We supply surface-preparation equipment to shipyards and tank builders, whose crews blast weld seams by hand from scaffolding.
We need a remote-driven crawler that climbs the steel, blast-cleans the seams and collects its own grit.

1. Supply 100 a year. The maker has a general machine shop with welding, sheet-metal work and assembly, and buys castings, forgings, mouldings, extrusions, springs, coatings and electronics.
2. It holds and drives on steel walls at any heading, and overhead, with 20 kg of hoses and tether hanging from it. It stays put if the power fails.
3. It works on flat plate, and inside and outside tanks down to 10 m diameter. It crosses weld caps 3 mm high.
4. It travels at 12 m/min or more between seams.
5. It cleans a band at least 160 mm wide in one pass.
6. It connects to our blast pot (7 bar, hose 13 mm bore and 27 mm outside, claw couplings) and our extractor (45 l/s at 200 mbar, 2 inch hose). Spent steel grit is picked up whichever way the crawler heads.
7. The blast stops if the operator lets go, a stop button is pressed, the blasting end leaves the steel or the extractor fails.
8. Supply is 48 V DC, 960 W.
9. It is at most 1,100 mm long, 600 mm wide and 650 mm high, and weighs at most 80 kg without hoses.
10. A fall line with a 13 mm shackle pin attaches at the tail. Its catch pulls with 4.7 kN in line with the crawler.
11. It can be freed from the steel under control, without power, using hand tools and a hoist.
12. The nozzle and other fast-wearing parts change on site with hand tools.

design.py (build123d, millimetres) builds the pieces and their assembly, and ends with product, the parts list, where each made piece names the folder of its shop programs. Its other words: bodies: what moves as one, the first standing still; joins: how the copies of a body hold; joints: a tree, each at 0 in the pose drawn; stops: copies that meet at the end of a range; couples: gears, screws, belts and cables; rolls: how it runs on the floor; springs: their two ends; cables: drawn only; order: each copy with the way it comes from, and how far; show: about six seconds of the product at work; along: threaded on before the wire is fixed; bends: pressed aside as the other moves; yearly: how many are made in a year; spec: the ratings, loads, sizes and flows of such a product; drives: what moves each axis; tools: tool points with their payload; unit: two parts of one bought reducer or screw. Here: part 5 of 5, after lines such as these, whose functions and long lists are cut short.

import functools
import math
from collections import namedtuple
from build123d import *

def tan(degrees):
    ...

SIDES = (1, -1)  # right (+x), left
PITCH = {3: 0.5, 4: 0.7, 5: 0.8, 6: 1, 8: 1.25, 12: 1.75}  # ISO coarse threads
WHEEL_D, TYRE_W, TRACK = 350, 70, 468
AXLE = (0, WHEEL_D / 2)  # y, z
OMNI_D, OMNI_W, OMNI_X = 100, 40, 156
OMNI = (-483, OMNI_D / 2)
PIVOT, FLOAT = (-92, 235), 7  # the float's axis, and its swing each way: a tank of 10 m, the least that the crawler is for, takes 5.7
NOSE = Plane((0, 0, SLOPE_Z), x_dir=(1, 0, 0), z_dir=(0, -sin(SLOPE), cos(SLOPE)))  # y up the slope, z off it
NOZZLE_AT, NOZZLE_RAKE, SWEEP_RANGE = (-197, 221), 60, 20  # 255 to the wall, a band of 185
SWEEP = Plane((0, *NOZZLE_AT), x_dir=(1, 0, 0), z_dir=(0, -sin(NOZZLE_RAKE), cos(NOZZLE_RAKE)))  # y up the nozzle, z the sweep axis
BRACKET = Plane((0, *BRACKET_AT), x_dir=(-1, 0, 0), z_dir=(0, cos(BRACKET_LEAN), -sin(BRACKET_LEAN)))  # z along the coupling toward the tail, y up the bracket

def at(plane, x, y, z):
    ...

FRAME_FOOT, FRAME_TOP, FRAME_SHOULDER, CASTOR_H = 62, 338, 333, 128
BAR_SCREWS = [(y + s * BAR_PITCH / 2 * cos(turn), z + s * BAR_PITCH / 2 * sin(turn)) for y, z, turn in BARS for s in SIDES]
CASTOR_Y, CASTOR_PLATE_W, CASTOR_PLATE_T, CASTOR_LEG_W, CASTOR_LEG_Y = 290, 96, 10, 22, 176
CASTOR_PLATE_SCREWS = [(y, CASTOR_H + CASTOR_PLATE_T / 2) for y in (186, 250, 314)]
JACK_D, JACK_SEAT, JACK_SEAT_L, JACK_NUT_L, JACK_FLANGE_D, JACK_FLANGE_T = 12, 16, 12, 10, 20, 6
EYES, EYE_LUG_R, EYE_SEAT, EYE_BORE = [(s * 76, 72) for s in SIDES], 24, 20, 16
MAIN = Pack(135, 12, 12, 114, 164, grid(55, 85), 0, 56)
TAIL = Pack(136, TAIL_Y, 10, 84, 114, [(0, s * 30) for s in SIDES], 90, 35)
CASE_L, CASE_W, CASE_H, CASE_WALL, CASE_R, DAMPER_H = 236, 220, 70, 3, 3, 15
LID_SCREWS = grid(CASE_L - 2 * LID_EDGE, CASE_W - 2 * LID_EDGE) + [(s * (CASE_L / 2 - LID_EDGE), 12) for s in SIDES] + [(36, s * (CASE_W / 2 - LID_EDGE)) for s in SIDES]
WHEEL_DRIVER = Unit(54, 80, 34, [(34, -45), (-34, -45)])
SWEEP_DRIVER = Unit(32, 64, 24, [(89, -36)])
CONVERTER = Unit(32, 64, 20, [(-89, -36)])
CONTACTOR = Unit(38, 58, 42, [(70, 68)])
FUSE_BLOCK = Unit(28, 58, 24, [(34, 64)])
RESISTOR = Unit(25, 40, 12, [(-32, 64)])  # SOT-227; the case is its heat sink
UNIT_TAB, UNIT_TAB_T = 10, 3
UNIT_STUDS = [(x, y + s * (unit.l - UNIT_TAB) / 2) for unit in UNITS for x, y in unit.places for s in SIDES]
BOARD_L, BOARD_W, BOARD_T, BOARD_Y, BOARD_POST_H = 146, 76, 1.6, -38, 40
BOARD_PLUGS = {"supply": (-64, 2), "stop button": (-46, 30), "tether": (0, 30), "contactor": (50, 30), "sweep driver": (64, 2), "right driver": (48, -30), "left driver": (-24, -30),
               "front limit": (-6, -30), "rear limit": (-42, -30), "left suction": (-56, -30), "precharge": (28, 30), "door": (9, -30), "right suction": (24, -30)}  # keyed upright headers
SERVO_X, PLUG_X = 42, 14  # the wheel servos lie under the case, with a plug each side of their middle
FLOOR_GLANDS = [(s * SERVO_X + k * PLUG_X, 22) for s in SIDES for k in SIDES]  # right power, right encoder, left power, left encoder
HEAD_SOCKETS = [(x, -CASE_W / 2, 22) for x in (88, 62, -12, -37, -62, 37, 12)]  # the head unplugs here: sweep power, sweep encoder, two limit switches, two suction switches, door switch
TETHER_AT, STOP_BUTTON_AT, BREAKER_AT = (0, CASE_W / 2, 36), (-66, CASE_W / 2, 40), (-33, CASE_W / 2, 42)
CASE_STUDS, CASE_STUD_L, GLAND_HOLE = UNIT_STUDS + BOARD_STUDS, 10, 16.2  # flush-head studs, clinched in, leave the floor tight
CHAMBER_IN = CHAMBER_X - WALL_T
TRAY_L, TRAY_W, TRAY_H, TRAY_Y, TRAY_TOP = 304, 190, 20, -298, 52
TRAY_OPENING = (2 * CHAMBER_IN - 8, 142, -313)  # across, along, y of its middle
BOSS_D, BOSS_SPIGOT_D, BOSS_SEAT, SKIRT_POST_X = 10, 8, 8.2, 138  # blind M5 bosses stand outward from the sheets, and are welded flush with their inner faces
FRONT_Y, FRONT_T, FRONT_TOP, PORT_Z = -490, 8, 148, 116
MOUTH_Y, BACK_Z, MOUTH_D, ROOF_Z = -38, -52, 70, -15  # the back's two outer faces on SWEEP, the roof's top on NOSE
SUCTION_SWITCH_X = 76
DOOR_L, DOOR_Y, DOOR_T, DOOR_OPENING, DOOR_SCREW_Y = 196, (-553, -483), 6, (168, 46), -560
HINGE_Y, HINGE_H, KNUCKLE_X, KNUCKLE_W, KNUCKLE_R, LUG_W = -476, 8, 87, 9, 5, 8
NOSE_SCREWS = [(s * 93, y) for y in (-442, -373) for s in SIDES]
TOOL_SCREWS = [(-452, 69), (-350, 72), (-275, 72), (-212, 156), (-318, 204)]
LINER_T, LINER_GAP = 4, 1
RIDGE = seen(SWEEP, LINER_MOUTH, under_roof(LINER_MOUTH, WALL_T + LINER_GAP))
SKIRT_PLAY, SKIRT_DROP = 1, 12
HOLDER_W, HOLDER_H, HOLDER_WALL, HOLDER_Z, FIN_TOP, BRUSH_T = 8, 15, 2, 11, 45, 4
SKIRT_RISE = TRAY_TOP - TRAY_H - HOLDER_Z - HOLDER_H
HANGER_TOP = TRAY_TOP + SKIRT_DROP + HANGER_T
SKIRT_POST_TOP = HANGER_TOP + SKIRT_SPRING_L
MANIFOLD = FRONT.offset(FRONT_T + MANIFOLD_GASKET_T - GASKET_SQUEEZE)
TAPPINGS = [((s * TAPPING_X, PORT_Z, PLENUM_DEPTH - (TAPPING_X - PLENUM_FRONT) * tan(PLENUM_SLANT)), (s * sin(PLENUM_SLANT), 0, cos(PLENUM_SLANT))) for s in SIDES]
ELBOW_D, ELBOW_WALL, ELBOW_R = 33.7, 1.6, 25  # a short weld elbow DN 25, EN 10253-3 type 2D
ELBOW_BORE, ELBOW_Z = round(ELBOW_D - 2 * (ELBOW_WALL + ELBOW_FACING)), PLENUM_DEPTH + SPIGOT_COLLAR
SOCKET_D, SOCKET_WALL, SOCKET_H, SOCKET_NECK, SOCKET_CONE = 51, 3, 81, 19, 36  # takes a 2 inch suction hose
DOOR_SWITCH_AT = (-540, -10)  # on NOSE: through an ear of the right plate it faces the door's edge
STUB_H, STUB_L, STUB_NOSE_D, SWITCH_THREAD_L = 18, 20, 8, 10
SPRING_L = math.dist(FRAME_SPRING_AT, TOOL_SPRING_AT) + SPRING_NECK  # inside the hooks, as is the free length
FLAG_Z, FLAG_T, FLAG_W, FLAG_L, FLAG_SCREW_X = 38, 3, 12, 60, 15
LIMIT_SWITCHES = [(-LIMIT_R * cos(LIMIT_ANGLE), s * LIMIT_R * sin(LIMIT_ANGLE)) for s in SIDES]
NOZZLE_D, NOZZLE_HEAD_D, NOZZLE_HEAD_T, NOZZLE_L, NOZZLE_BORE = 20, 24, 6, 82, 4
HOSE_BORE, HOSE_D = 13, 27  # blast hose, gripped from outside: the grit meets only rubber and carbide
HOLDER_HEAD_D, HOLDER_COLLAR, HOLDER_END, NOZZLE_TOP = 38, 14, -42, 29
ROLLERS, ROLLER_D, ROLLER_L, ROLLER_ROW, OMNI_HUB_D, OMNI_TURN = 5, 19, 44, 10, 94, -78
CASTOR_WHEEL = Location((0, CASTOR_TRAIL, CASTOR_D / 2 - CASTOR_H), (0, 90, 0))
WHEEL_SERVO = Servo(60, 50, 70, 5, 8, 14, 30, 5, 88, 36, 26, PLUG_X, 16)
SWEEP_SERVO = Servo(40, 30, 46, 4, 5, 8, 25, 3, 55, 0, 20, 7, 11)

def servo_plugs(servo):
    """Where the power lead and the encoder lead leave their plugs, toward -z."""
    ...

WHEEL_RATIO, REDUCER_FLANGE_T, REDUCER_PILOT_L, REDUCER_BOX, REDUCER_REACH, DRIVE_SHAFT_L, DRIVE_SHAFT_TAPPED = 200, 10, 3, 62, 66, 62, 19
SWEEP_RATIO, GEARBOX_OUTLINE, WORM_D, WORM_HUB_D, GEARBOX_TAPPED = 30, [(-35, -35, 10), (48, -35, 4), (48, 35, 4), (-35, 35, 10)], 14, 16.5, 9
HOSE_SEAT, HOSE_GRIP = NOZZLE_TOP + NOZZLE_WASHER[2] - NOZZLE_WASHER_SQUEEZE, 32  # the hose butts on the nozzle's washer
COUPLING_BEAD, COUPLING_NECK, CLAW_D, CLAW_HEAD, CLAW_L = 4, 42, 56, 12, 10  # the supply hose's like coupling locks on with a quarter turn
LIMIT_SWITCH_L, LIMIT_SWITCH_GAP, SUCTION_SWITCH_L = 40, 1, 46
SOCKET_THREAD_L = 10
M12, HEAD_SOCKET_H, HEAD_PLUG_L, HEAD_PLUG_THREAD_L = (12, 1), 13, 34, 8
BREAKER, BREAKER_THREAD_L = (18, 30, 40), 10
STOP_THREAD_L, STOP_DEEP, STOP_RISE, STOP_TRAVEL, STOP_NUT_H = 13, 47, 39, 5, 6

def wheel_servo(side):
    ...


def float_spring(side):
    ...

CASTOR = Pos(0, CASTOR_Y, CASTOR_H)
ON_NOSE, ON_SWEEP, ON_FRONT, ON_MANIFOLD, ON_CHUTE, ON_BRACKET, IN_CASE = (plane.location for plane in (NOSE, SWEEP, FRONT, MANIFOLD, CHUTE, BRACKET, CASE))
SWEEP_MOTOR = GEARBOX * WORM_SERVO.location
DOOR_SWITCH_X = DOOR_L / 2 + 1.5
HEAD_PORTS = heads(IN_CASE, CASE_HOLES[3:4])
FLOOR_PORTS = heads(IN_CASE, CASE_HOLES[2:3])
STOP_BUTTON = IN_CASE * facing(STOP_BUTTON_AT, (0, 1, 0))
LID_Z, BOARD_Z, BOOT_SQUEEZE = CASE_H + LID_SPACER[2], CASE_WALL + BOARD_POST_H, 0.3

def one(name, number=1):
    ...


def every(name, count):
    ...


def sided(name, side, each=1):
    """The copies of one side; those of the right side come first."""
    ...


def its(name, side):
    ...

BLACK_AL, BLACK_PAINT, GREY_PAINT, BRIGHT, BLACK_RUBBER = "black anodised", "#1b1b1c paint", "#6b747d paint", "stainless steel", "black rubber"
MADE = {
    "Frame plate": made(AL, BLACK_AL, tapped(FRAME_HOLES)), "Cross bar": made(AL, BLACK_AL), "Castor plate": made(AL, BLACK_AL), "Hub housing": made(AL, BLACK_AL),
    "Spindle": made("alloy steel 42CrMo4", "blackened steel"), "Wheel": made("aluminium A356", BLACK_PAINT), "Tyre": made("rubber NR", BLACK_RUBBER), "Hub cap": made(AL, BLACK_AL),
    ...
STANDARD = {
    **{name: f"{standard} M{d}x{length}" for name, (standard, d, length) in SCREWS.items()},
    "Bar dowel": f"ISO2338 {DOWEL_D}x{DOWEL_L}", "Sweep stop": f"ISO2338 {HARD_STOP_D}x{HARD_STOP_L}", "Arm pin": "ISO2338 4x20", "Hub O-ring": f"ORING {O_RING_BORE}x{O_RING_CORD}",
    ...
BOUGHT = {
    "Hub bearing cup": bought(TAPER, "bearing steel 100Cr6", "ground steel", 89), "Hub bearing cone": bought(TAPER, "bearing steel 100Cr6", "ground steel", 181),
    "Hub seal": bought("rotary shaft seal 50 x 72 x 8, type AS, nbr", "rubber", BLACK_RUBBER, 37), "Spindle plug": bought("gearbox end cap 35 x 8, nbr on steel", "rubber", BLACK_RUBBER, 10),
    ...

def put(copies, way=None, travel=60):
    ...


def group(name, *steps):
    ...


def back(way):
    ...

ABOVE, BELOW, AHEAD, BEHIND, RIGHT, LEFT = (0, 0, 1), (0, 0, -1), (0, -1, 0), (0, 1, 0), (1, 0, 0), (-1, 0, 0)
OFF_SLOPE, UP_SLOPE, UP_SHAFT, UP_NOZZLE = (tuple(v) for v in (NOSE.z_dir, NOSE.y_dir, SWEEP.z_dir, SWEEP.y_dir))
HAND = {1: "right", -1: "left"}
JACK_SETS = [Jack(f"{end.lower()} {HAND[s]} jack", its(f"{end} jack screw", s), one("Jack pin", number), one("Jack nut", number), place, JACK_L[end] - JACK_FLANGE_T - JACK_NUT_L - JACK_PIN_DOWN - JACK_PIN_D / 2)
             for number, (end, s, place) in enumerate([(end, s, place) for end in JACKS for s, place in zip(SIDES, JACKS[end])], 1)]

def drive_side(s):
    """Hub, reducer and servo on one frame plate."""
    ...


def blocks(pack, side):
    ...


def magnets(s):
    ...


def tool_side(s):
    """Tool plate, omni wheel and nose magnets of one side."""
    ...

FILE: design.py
def side_liners(s):
    """Each half goes in across the chamber, and is swung about its edge under the ridge onto the wall."""
    return [{"put": [its(name, s)], "turn": {"at": [s * (CHAMBER_IN - LINER_T), *RIDGE], "axis": list(ABOVE), "angle": 90 * s * end}, "path": [[-s * 6, 0, 0], [0, 0, -220]]}
            for name, end in (("Side liner", -1), ("Rear side liner", 1))]


def fixed(cover_screws, first, *ways):
    """The washers, sleeves and screws of one cover."""
    return [step for k, way in enumerate(ways) for step in (put(one("Cover washer", first + k), way), put(one("Cover sleeve", first + k), way), put(one(cover_screws, k + 1), way))]


SKIRT = [
    group("skirt", put(one("Cross brush holder")), put(every("Side brush holder", 2), AHEAD), put(one("Cross brush holder", 2), AHEAD), *[put(sided("Hanger stud", s, 2), (-s, 0, 0)) for s in SIDES],
          put(every("Cross brush", 2), BELOW), put(every("Side brush", 2), BELOW)),
    put("@skirt", BELOW), put(every("Skirt hanger", 2), ABOVE), *[put(sided("Hanger nut", s, 2), (s, 0, 0)) for s in SIDES], *[put(every(f"Skirt {name}", 2), ABOVE) for name in ("spring", "washer", "screw")],
]
HOOD_SWING = {"at": [0, -350, 266], "axis": list(RIGHT), "angle": 12}  # the hood is tipped forward over its front edge, and then lifts past the handle
MODULES = [*every("Wheel driver", 2), *(one(name) for name in ("Sweep driver", "Converter", "Contactor", "Fuse block", "Braking resistor"))]
PANEL_NUTS = every("Panel nut", len(FLOOR_PORTS + HEAD_PORTS))


def head_connectors(half):
    return [one(f"Motor {half}"), one(f"Encoder {half}"), *every(f"Sensor {half}", len(HEAD_SOCKETS) - 2)]


ORDER = [
    *drive_side(1), *drive_side(-1),
    group("jack bar", put(one("Jack bar")), put(every("Jack nut", 2), BELOW)), put("@right side"), put([*every("Cross bar", 2), one("Frame tie")], LEFT), put("@jack bar", LEFT),
    group("castor", put(one("Castor plate")), put(every("Safety eye", 2), ABOVE), put(every("Jack nut", 4)[2:], BELOW), put([one(f"Castor {part}") for part in ("top", "fork", "wheel")], BELOW), put(every("Castor screw", 4), BELOW, 130)),
    put("@left side", LEFT, 150), put("@castor", BEHIND, 230),
    *[put(sided("Bar screw", s, len(BAR_SCREWS) + 1) + sided("Castor plate screw", s, len(CASTOR_PLATE_SCREWS)), (s, 0, 0)) for s in SIDES], put(every("Case damper", 4), ABOVE),
    group("case", put(one("Electronics case")), put(one("Case rim"), ABOVE), put(every("Case stud", len(CASE_STUDS)), BELOW),
          put(every("Motor gland", len(FLOOR_PORTS)), BELOW), put(PANEL_NUTS[:len(FLOOR_PORTS)], ABOVE, 80), put(head_connectors("socket"), AHEAD), put(PANEL_NUTS[len(FLOOR_PORTS):], BEHIND, 20),
          put(one("Tether socket"), BEHIND), put(one("Tether socket nut"), AHEAD, 20),
          put([one("Stop button"), one("Stop button head")], BEHIND), put(one("Stop button nut"), AHEAD, 20), put(MODULES, ABOVE, 80), put(every("Module nut", len(UNIT_STUDS)), ABOVE, 80),
          put(one("Stop button contacts"), AHEAD, 10), {"put": [one("Main breaker")], "path": [[0, -30, 0], [0, 0, 80]]}, put(one("Breaker boot"), BEHIND),
          put(every("Board post", 4), ABOVE, 80), put(one("Controller board"), ABOVE), put(every("Board screw", 4), ABOVE)),
    put("@case", ABOVE, 130), put(every("Damper screw seal", 4), ABOVE, 80), put(every("Damper screw", 4), ABOVE, 80),
    put(one("Case gasket"), ABOVE), put(every("Lid spacer", len(LID_SCREWS)), ABOVE), put(one("Case lid"), ABOVE), *[put(every(name, len(LID_SCREWS)), ABOVE) for name in ("Lid screw seal", "Lid screw")],
    put(one("Hose bracket"), ABOVE), *[put(sided("Bracket screw", s, 2), (s, 0, 0)) for s in SIDES],
    group("sweep drive", put(one("Sweep block")), *[put([one("Sweep bearing outer ring", k), one("Sweep bearing inner ring", k)], UP_SHAFT) for k in (1, 2)], put(every("Sweep stop", 2), back(UP_SHAFT)),
          put(one("Sweep shaft"), back(UP_SHAFT), 80), put(one("Sweep key"), RIGHT), put([one(f"Worm reducer{part}") for part in ("", " output", " input")], UP_SHAFT),
          put(every("Worm reducer screw", 4), back(UP_SHAFT)), put(one("Sweep shaft washer"), UP_SHAFT), put(one("Sweep shaft screw"), UP_SHAFT),
          put([one(f"Sweep servo {part}") for part in ("stator", "rotor", "encoder")], UP_NOZZLE), put(every("Sweep servo screw", 4), UP_NOZZLE, 90),
          put(every("Limit switch", 2), UP_SHAFT), put(every("Limit switch nut", 2), UP_SHAFT),
          group("arm", put(one("Sweep arm")), put(one("Sweep flag"), UP_SHAFT), put(every("Flag screw", 2), UP_SHAFT)), put("@arm", back(UP_SHAFT)), put(one("Arm pin"), UP_NOZZLE)),
    group("nozzle", put(one("Nozzle holder")), put(one("Blast nozzle"), UP_NOZZLE, 110), put(one("Nozzle washer"), UP_NOZZLE), put(one("Hose tail"), UP_NOZZLE)),
    group("elbow", put(one("Elbow spigot")), put(one("Suction elbow"), AHEAD), put(one("Suction socket"), ABOVE)),
    group("manifold", put(one("Manifold")), put("@elbow", AHEAD), put(one("Elbow screw"), BELOW),
          *[step for k, (name, (_, way)) in enumerate(zip(("Relief valve", "Vacuum gauge"), TAPPINGS)) for out in [MANIFOLD.from_local_coords(way) - MANIFOLD.origin]
            for step in (put(one(name), out), put(one("Port nut", k + 1), -out, 30))]),
    *[group(f"{HAND[s]} wall", put(its("Chamber side", s)), put(sided("Weld boss", s, len(TOOL_SCREWS)), (s, 0, 0))) for s in SIDES],
    group("roof", put(one("Chamber roof")), put(every("Roof boss", len(NOSE_SCREWS)), OFF_SLOPE), put(one("Door boss"), back(OFF_SLOPE))),
    group("tool", put(one("Skirt tray")), put("@right wall", ABOVE), put(one("Chamber floor"), LEFT, 220), put(one("Chute"), LEFT, 220), put(one("Chamber back"), LEFT, 220), put("@roof", LEFT, 220),
          put("@left wall", LEFT), put(one("Chamber front"), AHEAD), put(every("Hinge lug", 2), OFF_SLOPE), put(every("Skirt post", 2), ABOVE), *side_liners(1), *side_liners(-1),
          {"put": [one("Roof liner")], "path": [[c * -9 for c in OFF_SLOPE], [0, 100, -40], [0, 0, -65], [c * -60 for c in UP_SLOPE], [0, 0, -120]]},
          {"put": [one("Chute liner")], "path": [[0, 0, 2], [0, 112, 0], [0, 0, -150]]},
          {"put": [one("Back liner")], "path": [[c * 40 for c in UP_SHAFT], [0, 0, -220]]},
          put(one("Boot"), UP_NOZZLE), put(one("Boot ring"), UP_NOZZLE), put(every("Boot screw", 4), UP_NOZZLE),
          put(every("Switch stub", 2), UP_NOZZLE), put(every("Suction switch nut", 2), back(UP_NOZZLE), 20), put(every("Suction switch", 2), UP_NOZZLE),
          put("@sweep drive", UP_NOZZLE, 100), put(every("Block screw", 2), back(UP_NOZZLE), 30), put("@nozzle", UP_NOZZLE, 110), put(one("Holder set screw"), RIGHT, 20), put(one("Holder set screw", 2), LEFT, 20),
          {"put": [one("Chute cover")], "path": [[0, 0, 4], [0, 108, 0], [0, 0, -150]]}, put(every("Riser", 2), back(UP_NOZZLE), 180), put(one("Tray liner"), BELOW), put(one("Pickup trough"), BELOW),
          put(one("Door seal"), OFF_SLOPE), group("door", put(one("Door")), put(one("Door liner"), back(OFF_SLOPE))), put("@door", OFF_SLOPE),
          put(every("Hinge pin", 2), RIGHT, 25), put(one("Door screw"), OFF_SLOPE),
          put(one("Manifold gasket"), AHEAD), put("@manifold", AHEAD), put(every("Manifold screw", 4), AHEAD),
          *tool_side(1), *tool_side(-1), put(one("Door switch"), RIGHT), put(one("Door switch nut"), RIGHT), *SKIRT),
    put("@tool", AHEAD, 260), {"put": head_connectors("plug"), "path": [[0, -30, 0], [0, 0, 250]]},
    *[step for s in SIDES for step in (put(sided("Float pin", s, 2), (s, 0, 0)), put(sided("Float pin screw", s, 4), (s, 0, 0)), put(its("Stop sleeve", s), (-s, 0, 0), 20), put(its("Float spring", s), (s, 0, 0), 25))],
    put([jack.screw for jack in JACK_SETS], BELOW, 330), {"put": [jack.pin for jack in JACK_SETS], "path": [[16, 0, 0], [0, 0, 250]]}, *magnets(1), *magnets(-1),
    *[step for s in SIDES for step in (group(f"{HAND[s]} wheel", put(its("Wheel", s)), put(its("Tyre", s), (s, 0, 0), 90)), put(f"@{HAND[s]} wheel", (s, 0, 0), 90), put(sided("Wheel screw", s, 6), (s, 0, 0)),
                                       put(its("Hub cap", s), (s, 0, 0)), put(sided("Cap screw", s, 4), (s, 0, 0)))],

    put(one("Hose coupling"), BRACKET.y_dir), put(one("Hose clamp"), BRACKET.y_dir), put(every("Clamp screw", 2), BRACKET.y_dir),
    put(one("Rear cover"), ABOVE, 280), *fixed("Rear cover screw", 9, RIGHT, LEFT, ABOVE, ABOVE),
    group("handle", put(one("Handle")), put(every("Handle foot", 2), BELOW), {"put": [one("Guard")], "path": [[0, 0, -120], [0, 400, 0]]}, put(every("Guard tab", 2), BELOW)),
    put("@handle", ABOVE, 260), *[put(sided("Foot screw", s, 2), (-s, 0, 0)) for s in SIDES], put(sided("Tab screw", 1, 2), RIGHT), put(sided("Tab screw", -1, 2), LEFT),
    put(one("Nose cover"), ABOVE, 330), *fixed("Nose cover screw", 1, *[OFF_SLOPE] * 4),
    {**put(one("Hood"), ABOVE, 420), "turn": HOOD_SWING}, *fixed("Hood screw", 5, RIGHT, RIGHT, LEFT, LEFT),
]

TOOL_BODY = {
    1: ["Skirt tray", "Chamber floor", "Chamber front", "Chamber back", "Chamber roof", "Back liner", "Roof liner", "Door seal", "Manifold gasket", "Manifold", "Suction elbow", "Suction socket", "Relief valve",
        "Vacuum gauge", "Chute", "Chute liner", "Tool tie", "Sweep block", "Worm reducer", "Sweep servo stator", "Sweep servo encoder", "Boot", "Boot ring", "Door boss", "Nose cover", "Hood",
        "Chute cover", "Tray liner", "Pickup trough", "Elbow spigot", "Elbow screw", "Door switch", "Door switch nut"],
    2: ["Tool plate", "Pivot bush", "Tool spring post", "Chamber side", "Side liner", "Rear side liner", "Riser", "Hinge lug", "Hinge pin", "Nose yoke", "Nose magnet cover",
        "Omni axle", "Omni spacer", "Omni washer", "Omni screw", "Block screw", "Sweep bearing outer ring", "Sweep stop", "Limit switch", "Limit switch nut", "Port nut", "Upper hood post", "Lower hood post",
        "Tool dowel", "Tool tie washer", "Tool tie screw", "Front screw", "Switch stub", "Suction switch", "Suction switch nut", "Skirt post", "Skirt spring", "Skirt washer", "Skirt screw"],
    4: ["Manifold screw", "Nose magnet", "Omni bearing inner ring", "Worm reducer screw", "Sweep servo screw", "Boot screw", "Roof boss", "Nose cover screw", "Hood screw"],
    8: ["Nose magnet spacer", "Nose magnet screw", "Axle screw", "Cover sleeve", "Cover washer"],
    2 * len(TOOL_SCREWS): ["Weld boss", "Tool washer", "Tool screw"],
}
SKIRT_BODY = {2: ["Side brush holder", "Cross brush holder", "Side brush", "Cross brush", "Skirt hanger"], 4: ["Hanger stud", "Hanger nut"]}
NOZZLE_BODY = {1: ["Sweep shaft", "Sweep key", "Worm reducer output", "Sweep shaft washer", "Sweep shaft screw", "Sweep arm", "Arm pin", "Sweep flag", "Nozzle holder", "Blast nozzle", "Nozzle washer", "Hose tail"],
               2: ["Sweep bearing inner ring", "Flag screw", "Holder set screw"]}
WHEEL_BODY = {1: ["Spindle", "Spindle washer", "Spindle nut", "Spindle plug", "Wheel reducer output", "Drive key", "Shaft washer", "Shaft screw", "Wheel", "Tyre", "Hub cap"], 2: ["Hub bearing cone"], 4: ["Cap screw"], 6: ["Wheel screw"]}
OMNI_BODY = {1: ["Omni hub"], 2: ["Omni bearing outer ring"], 2 * ROLLERS: ["Omni roller"]}


def body(counts, side=None):
    return [copy for count, names in counts.items() for name in names for copy in (sided(name, side, count) if side else every(name, count))]


def joined(kind, *pairs):
    return [[a, b, kind] for a, b in pairs]


def side_joins(s):
    def each(name, count, base):
        return [(copy, its(base, s)) for copy in sided(name, s, count)]

    return [
        *joined("press", *each("Hub bearing cup", 2, "Hub housing"), *each("Hub bearing cone", 2, "Spindle"), *each("Hub seal", 1, "Hub housing"), *each("Bar dowel", 3, "Frame plate"), *each("Pivot bush", 1, "Tool plate"),
                (its("Stop sleeve", s), sided("Float pin", s, 2)[1]), *each("Spindle plug", 1, "Spindle"), *each("Omni bearing outer ring", 2, "Omni hub"), (its("Sweep stop", s), one("Sweep block")),
                (its("Safety eye", s), one("Castor plate")), (its("Tool dowel", s), one("Chamber front")), *each("Hanger stud", 2, "Side brush holder"),
                *each("Torque bush", 4, "Frame plate"), *zip(sided("Torque pin", s, 4), sided("Torque bush", s, 4))),
        *joined("overmould", *each("Tyre", 1, "Wheel")),
        *joined("glue", *each("Side brush", 1, "Side brush holder"), *each("Cross brush", 1, "Cross brush holder")),
        *joined("glue", *each("Magnet grid", 1, "Main yoke"), *[(block, its("Main yoke", s)) for block in blocks(MAIN, s)], *each("Nose magnet", 2, "Nose yoke"), *each("Nose magnet", 2, "Nose magnet cover")),
        *joined("glue", *each("Tail magnet grid", 1, "Tail yoke"), *[(block, its("Tail yoke", s)) for block in blocks(TAIL, s)]),
        *joined("glue", *each("Side liner", 1, "Chamber side"), *each("Rear side liner", 1, "Chamber side"), (its("Riser", s), one("Tray liner"))),
        *joined("weld", (its("Skirt post", s), one("Skirt tray")), *[(its("Side brush holder", s), copy) for copy in every("Cross brush holder", 2)]),
        *joined("weld", (its("Handle foot", s), one("Handle")), (its("Guard tab", s), one("Guard")), (its("Hinge lug", s), one("Chamber roof")), *each("Weld boss", len(TOOL_SCREWS), "Chamber side"),
                *[(its("Chamber side", s), one(name)) for name in ("Skirt tray", "Chamber floor", "Chute", "Chamber front", "Chamber back", "Chamber roof")]),
    ]


def hinge(name, base, point, axis, **more):
    return {"name": name, "type": "hinge", "on": base, "moves": name, "at": list(point), "axis": list(axis), **more}


def jack_turn(jack):
    return round(360 * jack.travel / PITCH[JACK_D])


def run(carrier, place, d, *corners):
    """A cable's points along straight runs, with bends of a little over three diameters."""
    corners = [(place * Pos(corner)).position for corner in corners]
    ways = [(b - a).normalized() for a, b in zip(corners, corners[1:])]
    points = [(corners[0], ways[0])]
    for corner, before, after in zip(corners[1:], ways, ways[1:]):
        lead = 3.15 * d * tan(before.get_angle(after) / 2)
        points += [(corner - before * lead, before), (corner + after * lead, after)]
    return [[carrier, list(point), list(way)] for point, way in [*points, (corners[-1], ways[-1])]]


def cable(d, finish, *runs):
    return {"d": d, "finish": finish, "through": [point for part in runs for point in part]}


def wire(d, finish, *corners):
    return cable(d, finish, run("frame", IN_CASE, d, *corners))


def plug(name, z=BOARD_Z + BOARD_T):
    return (BOARD_PLUGS[name][0], BOARD_PLUGS[name][1] + BOARD_Y, z)


def face(unit, end, x=0, z=16, which=0):
    """A terminal in the front (-1) or rear (1) face of a module."""
    return (unit.places[which][0] + x, unit.places[which][1] + end * (unit.l / 2 - UNIT_TAB), z)


def top(unit, y=0, z=None):
    return (unit.places[0][0], unit.places[0][1] + y, z or CASE_WALL + unit.h)


def wheel_leads(s):
    """Power and brake, and encoder: from the servo's plugs up through the case's floor to the driver."""
    for mouth, d, finish, z in zip(servo_plugs(WHEEL_SERVO), (7.5, 5.5), (POWER_LEAD, SIGNAL_LEAD), (33, 27)):
        x, y, low = (IN_CASE.inverse() * wheel_servo(s) * Pos(mouth)).position
        gland_y = FLOOR_GLANDS[0][1]
        yield wire(d, finish, (x, y, low), (x, gland_y, low), (x, gland_y, z), (x, face(WHEEL_DRIVER, 1)[1], z))


def head_lead(socket, d, finish, *corners, place=ON_SWEEP):
    """From the head across the float to its plug in the case's front."""
    x, y, z = socket
    tail = y - HEAD_SOCKET_H - HEAD_PLUG_L
    return cable(d, finish, run("float", place, d, *corners), run("frame", IN_CASE, d, (x, tail - 15, z), (x, tail, z)))


def sweep_leads(mouth, socket, d, finish, terminal_x):
    x, y, z = (ON_SWEEP.inverse() * SWEEP_MOTOR * Pos(mouth)).position
    lane, wall, high = socket
    front = face(SWEEP_DRIVER, -1)[1]
    yield head_lead(socket, d, finish, (x, y, z), (x, y + 22, z), (lane, y + 22, z - 40), (lane, 105, 0))
    yield wire(3.5, GREY_LEAD, (lane, wall + SOCKET_THREAD_L, high), (lane, wall + SOCKET_THREAD_L + 6, high), (terminal_x, front - 7, high), (terminal_x, front, high))


def sensor_leads(name, socket, *corners, place=ON_SWEEP):
    x, y, z = socket
    yield head_lead(socket, 3.5, SIGNAL_LEAD, *corners, place=place)
    yield wire(3, GREY_LEAD, (x, y + SOCKET_THREAD_L, z), (x, y + 21, z), (x, y + 21, LOOM_Z), plug(name, LOOM_Z), plug(name))


POWER_LEAD, SIGNAL_LEAD, PLUS, MINUS, GREY_LEAD = "#d9761a rubber", "black rubber", "red rubber", "blue rubber", "grey rubber"
SOCKET_Y, LOOM_Z, SWITCH_TOP = TETHER_AT[1] - SOCKET_THREAD_L, 64, FLAG_Z + FLAG_T + LIMIT_SWITCH_GAP + LIMIT_SWITCH_L
BREAKER_Y, CONTACTOR_SIDE = CASE_W / 2 - CASE_WALL - BREAKER[2], CONTACTOR.places[0][0] - CONTACTOR.w / 2
# 48 V, held to 20 A by the controller (peaks could else reach 70 A for a second): ground cabinet - tether socket - 40 A breaker, reset from outside - contactor - two wheel drivers (15 A, 35 A peak) and the sweep driver (5 A, 12 A peak), on 4 mm2 wire.
# The cabinet's 48 V is isolated and under the touch limit; the tether's screen and the conductive hoses lead the grit's static charge away.
# 24 V, 2.5 A: breaker - T 2 A fuse - converter - controller board. It supplies the five switches and the drivers' logic.
# 24 V safe, 1 A: from 24 V through the tail's stop button and, by the tether, those of remote and cabinet - contactor coil, precharge relay, both brakes and the remote's trigger.
# 24 V torque, 0.1 A: through the second contact of the same buttons - the drivers' safe torque off. Any button so drops the 48 V, takes the torque off, closes the brakes and shuts the blast.
# Blast, 24 V 0.2 A: 24 V safe - the remote's trigger, on a pole of its own - two force-guided relays in series - tether - the spring-closed dead-man valve at the blast pot,
# which shuts and vents the hose when it loses current. Pot and extractor stand by the cabinet. Letting the trigger go so stops the blast, whatever relays and microcontroller do.
# The left suction switch feeds one relay's coil, which the microcontroller switches; the door switch and the right suction switch, in series, feed the other's.
# The microcontroller reads the valve's line and both relays' break contacts, and starts only if it has seen both drop with the extractor off.
# A relay charges the drivers through 100 ohm before the contactor closes; the board starts only while the contactor's mirror contact shows it open.
# Both cores of that lead have a T 200 mA fuse where they leave the contactor. The board measures the bus, and gives up if it isn't charged in 2 s.
# 5 V and 3.3 V, 0.2 A: regulators on the board - microcontroller, tilt sensor, CAN and RS-485 transceivers. A TVS array at the tether's header clamps the RS-485 pair.
# Wheel servos: three phases and the brake's pair in one 7.5 mm lead, the encoder in a 5.5 mm lead, each to its driver. The left driver's chopper feeds the braking resistor.
# Sweep servo: a 5.5 mm power lead and a 5 mm encoder lead across the float to M12 sockets, and on to the sweep driver.
# Limit, suction and door switches: 3.5 mm three-core leads across the float to M12 sockets, and on to the board. Each driver has a lead from the board with CAN and the three 24 V rails.
CABLES = [
    *wheel_leads(1), *wheel_leads(-1),
    *[part for lead in zip(servo_plugs(SWEEP_SERVO), HEAD_SOCKETS, (5.5, 5), (POWER_LEAD, SIGNAL_LEAD), (97, 79)) for part in sweep_leads(*lead)],
    *[part for name, socket, (x, y), lane in zip(("front limit", "rear limit"), HEAD_SOCKETS[2:], LIMIT_SWITCHES, (-62, -68))
      for part in sensor_leads(name, socket, (x, y, SWITCH_TOP), (x, y, SWITCH_TOP + 13), (lane, 70, SWITCH_TOP + 13), (lane, 88, -10))],
    *[part for name, socket, x in zip(("left suction", "right suction"), HEAD_SOCKETS[4:], (-SUCTION_SWITCH_X, SUCTION_SWITCH_X))
      for part in sensor_leads(name, socket, (x, MOUTH_Y + STUB_H + SUCTION_SWITCH_L, 0), (x, 70, 0), (x, 88, -20))],
    *sensor_leads("door", HEAD_SOCKETS[6], (DOOR_SWITCH_X + LIMIT_SWITCH_L, *DOOR_SWITCH_AT), (153, *DOOR_SWITCH_AT), (153, -505, -14), (112, -450, -14), (112, -335, -14), (60, -275, -14), (60, -245, -14),
                  (55, -197, -53), place=ON_NOSE),
    wire(3.5, PLUS, (-6, SOCKET_Y, 38), (-6, 52, 38), (-29, 52, 38), (-29, BREAKER_Y, 38)),
    wire(3.5, PLUS, (-37, BREAKER_Y, 50), (-37, 45, 50), (20, 45, 50), (34, 53, 38), (CONTACTOR_SIDE, 53, 38)),
    wire(4, GREY_LEAD, (CONTACTOR_SIDE, 76, 41), top(FUSE_BLOCK, 12, 41), top(FUSE_BLOCK, 12)),
    wire(3.5, PLUS, face(CONTACTOR, -1, -4), (66, 35, 16), (SERVO_X, 35, 16), face(WHEEL_DRIVER, 1, 8)),
    wire(3.5, PLUS, face(CONTACTOR, -1, 4, 42), (74, 35, 42), (-SERVO_X, 35, 42), (-SERVO_X, 2, 16), face(WHEEL_DRIVER, 1, -8, which=1)),
    *[wire(3.5, MINUS, (s * 5, SOCKET_Y, 29), (s * 5, 70, 29), (s * 14, 10, 16), face(WHEEL_DRIVER, 1, -s * 20, which=int(s < 0))) for s in SIDES],
    wire(3.5, PLUS, face(CONTACTOR, -1, 14), (84, 24, 16), (89, 4, 16), face(SWEEP_DRIVER, 1)),
    wire(3.5, MINUS, face(WHEEL_DRIVER, 1, 24, 10), (58, 0, 10), (80, 0, 10), face(SWEEP_DRIVER, 1, -9, 10)),
    wire(3, PLUS, (FUSE_BLOCK.places[0][0] - FUSE_BLOCK.w / 2, 50, 14), (6, 50, 14), (-10, 40, 14), (-89, 40, 14), face(CONVERTER, 1, 0, 14)),
    wire(3.5, MINUS, face(WHEEL_DRIVER, 1, -24, 10, 1), (-58, 0, 10), (-80, 0, 10), face(CONVERTER, 1, 9, 10)),
    wire(4, GREY_LEAD, top(RESISTOR, -6), top(RESISTOR, -6, 29), (-14, 10, 29), face(WHEEL_DRIVER, 1, 20, 29, 1)),
    wire(3.5, GREY_LEAD, top(CONVERTER), top(CONVERTER, 0, LOOM_Z), plug("supply", LOOM_Z), plug("supply")),
    wire(3.5, GREY_LEAD, top(SWEEP_DRIVER), top(SWEEP_DRIVER, 0, LOOM_Z), plug("sweep driver", LOOM_Z), plug("sweep driver")),
    wire(3.5, GREY_LEAD, top(CONTACTOR), top(CONTACTOR, 0, LOOM_Z), plug("contactor", LOOM_Z), plug("contactor")),
    wire(3.5, GREY_LEAD, top(FUSE_BLOCK), top(FUSE_BLOCK, 0, LOOM_Z), plug("precharge", LOOM_Z), plug("precharge")),
    wire(3.5, GREY_LEAD, (0, SOCKET_Y, 44), (0, 80, 44), (0, 50, LOOM_Z), plug("tether", LOOM_Z), plug("tether")),
    wire(3.5, GREY_LEAD, (STOP_BUTTON_AT[0], CASE_W / 2 - STOP_DEEP, 46), (STOP_BUTTON_AT[0], 54, 46), (-60, 30, LOOM_Z), plug("stop button", LOOM_Z), plug("stop button")),
    *[wire(3.5, GREY_LEAD, plug(name), plug(name, LOOM_Z), (x, -92, LOOM_Z), (x, -92, 30), (x, face(WHEEL_DRIVER, -1)[1], 30)) for name in ("right driver", "left driver") for x in [BOARD_PLUGS[name][0]]],
    # the whip hose, conductive, with 315 mm free between its ends: on a flat wall it bends to 125 mm at the least, and asks 1 N m of the sweep
    cable(HOSE_D, "black rubber", run("sweep", ON_SWEEP, HOSE_D, (0, HOSE_SEAT, 0), (0, HOSE_SEAT + HOSE_GRIP, 0)), run("frame", ON_BRACKET, HOSE_D, (0, 0, -COUPLING_BEAD), (0, 0, COUPLING_NECK))),
]

DOOR_OPEN, DOOR_SCREW_TURNS = 145, 9
# In reverse the controller holds both wheels together to 280 N m, and overhead to 200, so that the tail stays on the steel
WHEEL_RATED, WHEEL_PEAK, MOTOR_SPEED = 140, 280, 3000 * 6  # the reducer's ratings in N m, to which the driver holds the motor; degrees a second

product = {
    "name": "Magnetic blasting crawler",
    "yearly": 100,
    "pieces": {**{name: {"folder": name.lower().replace(" ", "_"), **piece} for name, piece in MADE.items()}, **{name: {"bought": size, **({} if "land" in name or "O-ring" in name else {"finish": BRIGHT})} for name, size in STANDARD.items()}, **BOUGHT},
    "bodies": {
        "frame": every("Frame plate", 2), "float": body(TOOL_BODY), "sweep": body(NOZZLE_BODY), "sweep motor": [one("Sweep servo rotor"), one("Worm reducer input")],
        **{f"{HAND[s]} drive": body(WHEEL_BODY, s) for s in SIDES}, **{f"{HAND[s]} motor": [its("Wheel servo rotor", s), its("Wheel reducer input", s)] for s in SIDES},
        **{f"{HAND[s]} omni": body(OMNI_BODY, s) for s in SIDES}, "castor swivel": [one("Castor fork")], "castor wheel": [one("Castor wheel")],
        "door": [one("Door"), one("Door liner")], "door screw": [one("Door screw")], "stop button": [one("Stop button head")], "skirt": body(SKIRT_BODY),
        **{jack.name: [jack.screw, jack.pin] for jack in JACK_SETS},
    },
    "joins": [
        *side_joins(1), *side_joins(-1),
        *joined("weld", (one("Guard"), one("Handle")), (one("Case rim"), one("Electronics case")), (one("Chute"), one("Skirt tray")), (one("Chute"), one("Chamber front")),
                (one("Chamber front"), one("Chamber floor")), (one("Chamber roof"), one("Chamber front")),
                (one("Chamber roof"), one("Chamber back")), (one("Chamber back"), one("Skirt tray")), (one("Suction elbow"), one("Elbow spigot")), (one("Suction socket"), one("Suction elbow")),
                *[(copy, one("Chamber roof")) for copy in [*every("Roof boss", len(NOSE_SCREWS)), one("Door boss")]]),
        *joined("glue", (one("Back liner"), one("Chamber back")), (one("Roof liner"), one("Chamber roof")), (one("Door seal"), one("Chamber roof")),
                (one("Chute liner"), one("Chute")), (one("Door liner"), one("Door")), (one("Chute cover"), one("Chute liner")), (one("Tray liner"), one("Skirt tray")), (one("Pickup trough"), one("Tray liner"))),
        *joined("press", (one("Arm pin"), one("Sweep arm")), *[(stud, one("Electronics case")) for stud in every("Case stud", len(CASE_STUDS))]),
        *joined("press", *zip(every("Jack nut", 4), [one("Jack bar")] * 2 + [one("Castor plate")] * 2), *[(jack.pin, jack.screw) for jack in JACK_SETS]),
        *joined("clamp", (one("Hose coupling"), one("Hose clamp"))),
    ],
    "joints": [
        *[hinge(f"{HAND[s]} drive", "frame", (s * TRACK / 2, *AXLE), RIGHT) for s in SIDES],
        *[hinge(f"{HAND[s]} motor", "frame", (s * SERVO_X, REDUCER_REACH, AXLE[1]), BEHIND) for s in SIDES],
        hinge("float", "frame", (0, *PIVOT), RIGHT, range=[-FLOAT, FLOAT]),
        hinge("sweep", "float", (0, *NOZZLE_AT), UP_SHAFT, range=[-SWEEP_RANGE, SWEEP_RANGE]),
        hinge("sweep motor", "float", SWEEP_MOTOR.position, UP_NOZZLE),
        *[hinge(f"{HAND[s]} omni", "float", (s * OMNI_X, *OMNI), RIGHT) for s in SIDES],
        hinge("castor swivel", "frame", CASTOR.position, ABOVE),
        hinge("castor wheel", "castor swivel", (CASTOR * CASTOR_WHEEL).position, RIGHT),
        {**hinge("door screw", "float", at(NOSE, 0, DOOR_SCREW_Y, ROOF_Z), OFF_SLOPE, range=[0, 360 * DOOR_SCREW_TURNS], comes_out=True), "type": "screw", "pitch": PITCH[5]},
        hinge("door", "float", at(NOSE, 0, HINGE_Y, ROOF_Z + HINGE_H), LEFT, range=[0, DOOR_OPEN], after={"door screw": 360 * DOOR_SCREW_TURNS}, holds_by="hand"),
        {**hinge("stop button", "frame", STOP_BUTTON.position, AHEAD, range=[0, STOP_TRAVEL], holds_by=[one("Stop button"), one("Stop button head")]), "type": "slide"},
        {**hinge("skirt", "float", (0, TRAY_Y, HOLDER_Z), ABOVE, range=[-SKIRT_DROP, SKIRT_RISE], holds_by="load"), "type": "slide"},
        *[{**hinge(jack.name, "frame", jack.place.position, BELOW, range=[0, jack_turn(jack)]), "type": "screw", "pitch": PITCH[JACK_D]} for jack in JACK_SETS],
    ],
    "stops": [
        *[{"joint": "float", "at": end, "between": [one("Stop sleeve"), one("Tool plate")]} for end in (-FLOAT, FLOAT)], {"joint": "door", "at": DOOR_OPEN, "between": [one("Door"), one("Nose cover")]},
        {"joint": "skirt", "at": -SKIRT_DROP, "between": [one("Skirt hanger"), one("Skirt tray")]}, {"joint": "skirt", "at": SKIRT_RISE, "between": [one("Side brush holder"), one("Skirt tray")]},
        *[{"joint": jack.name, "at": jack_turn(jack), "between": [jack.pin, jack.nut]} for jack in JACK_SETS],
    ],
    "couples": [
        *[{"follows": f"{HAND[s]} motor", "drive": f"{HAND[s]} drive", "ratio": s * WHEEL_RATIO, "between": [its("Wheel reducer input", s), its("Wheel reducer output", s)], "unit": True} for s in SIDES],
        {"follows": "sweep motor", "drive": "sweep", "ratio": SWEEP_RATIO, "between": [one("Worm reducer input"), one("Worm reducer output")], "unit": True},
    ],
    "drives": [
        *[{"joint": f"{HAND[s]} drive", "by": [its("Wheel servo stator", s), its("Wheel servo rotor", s)], "rated": WHEEL_RATED, "peak": WHEEL_PEAK, "speed": MOTOR_SPEED / WHEEL_RATIO, "brake": True} for s in SIDES],
        {"joint": "sweep", "by": [one("Sweep servo stator"), one("Sweep servo rotor")], "rated": 5.5, "peak": 12, "speed": MOTOR_SPEED / SWEEP_RATIO, "brake": False},
    ],
    "tools": [{"on": one("Blast nozzle"), "at": list(at(SWEEP, 0, NOZZLE_TOP - NOZZLE_L, 0)), "payload_kg": 3.5},
              {"on": one("Safety eye"), "at": [EYES[0][0], CASTOR_Y + EYES[0][1], CASTOR_H + CASTOR_PLATE_T / 2], "payload_kg": 20}],  # the hoses and tether, which hang there by support grips
    "rolls": {"along": list(AHEAD), "wheels": [*[[f"{HAND[s]} drive", its("Tyre", s)] for s in SIDES], *[[f"{HAND[s]} omni", *sided("Omni roller", s, 2 * ROLLERS)] for s in SIDES], ["castor wheel", one("Castor wheel")]]},
    "springs": [
        *[{"copy": its("Float spring", s), "from": ["frame", list(start)], "to": ["float", list(start + way * SPRING_L)]} for s in SIDES for start, way in [float_spring(s)]],
        *[{"copy": its("Skirt spring", s), "from": ["skirt", [s * SKIRT_POST_X, TRAY_Y, HANGER_TOP]], "to": ["float", [s * SKIRT_POST_X, TRAY_Y, SKIRT_POST_TOP]]} for s in SIDES],
    ],
    "bends": [[one("Boot"), one(name)] for name in ("Nozzle holder", "Blast nozzle", "Sweep arm")],
    "cables": CABLES,
    "order": ORDER,
    "show": [
        *[{"move": {"roll": 110 * (k + 1), "sweep": SWEEP_RANGE * (-1) ** k}, "seconds": 0.8, "steady": True} for k in range(5)],
        {"move": {"float": -FLOAT, "sweep": 0}, "seconds": 0.8}, {"move": {"float": 0}, "seconds": 0.6}, {"move": {"roll": 0}, "seconds": 1.6},
    ],
    "spec": {
        "grams": 70000, "volts": 48, "watts": 960,
        "loads": [{"on": one("Safety eye", 2), "newtons": 4700, "way": list(BEHIND)},  # a drop of 0.3 m on the fall line
                  {"on": one("Hose coupling"), "newtons": 200, "way": list(BEHIND)}],  # the hoses' weight, if a grip slips
        "flows": [{"of": "air", "bar": 7, "in": list(at(SWEEP, 0, HOSE_SEAT + 3, 0)), "out": list(at(SWEEP, 0, NOZZLE_TOP - NOZZLE_L + 3, 0)), "bore": NOZZLE_BORE},  # the blast
                  {"of": "air", "in": [0, TRAY_OPENING[2], TRAY_TOP], "out": list(at(MANIFOLD, 0, PORT_Z + ELBOW_R + SOCKET_H - 3, ELBOW_Z + ELBOW_R)), "bore": ELBOW_BORE}],  # the suction
    },
}
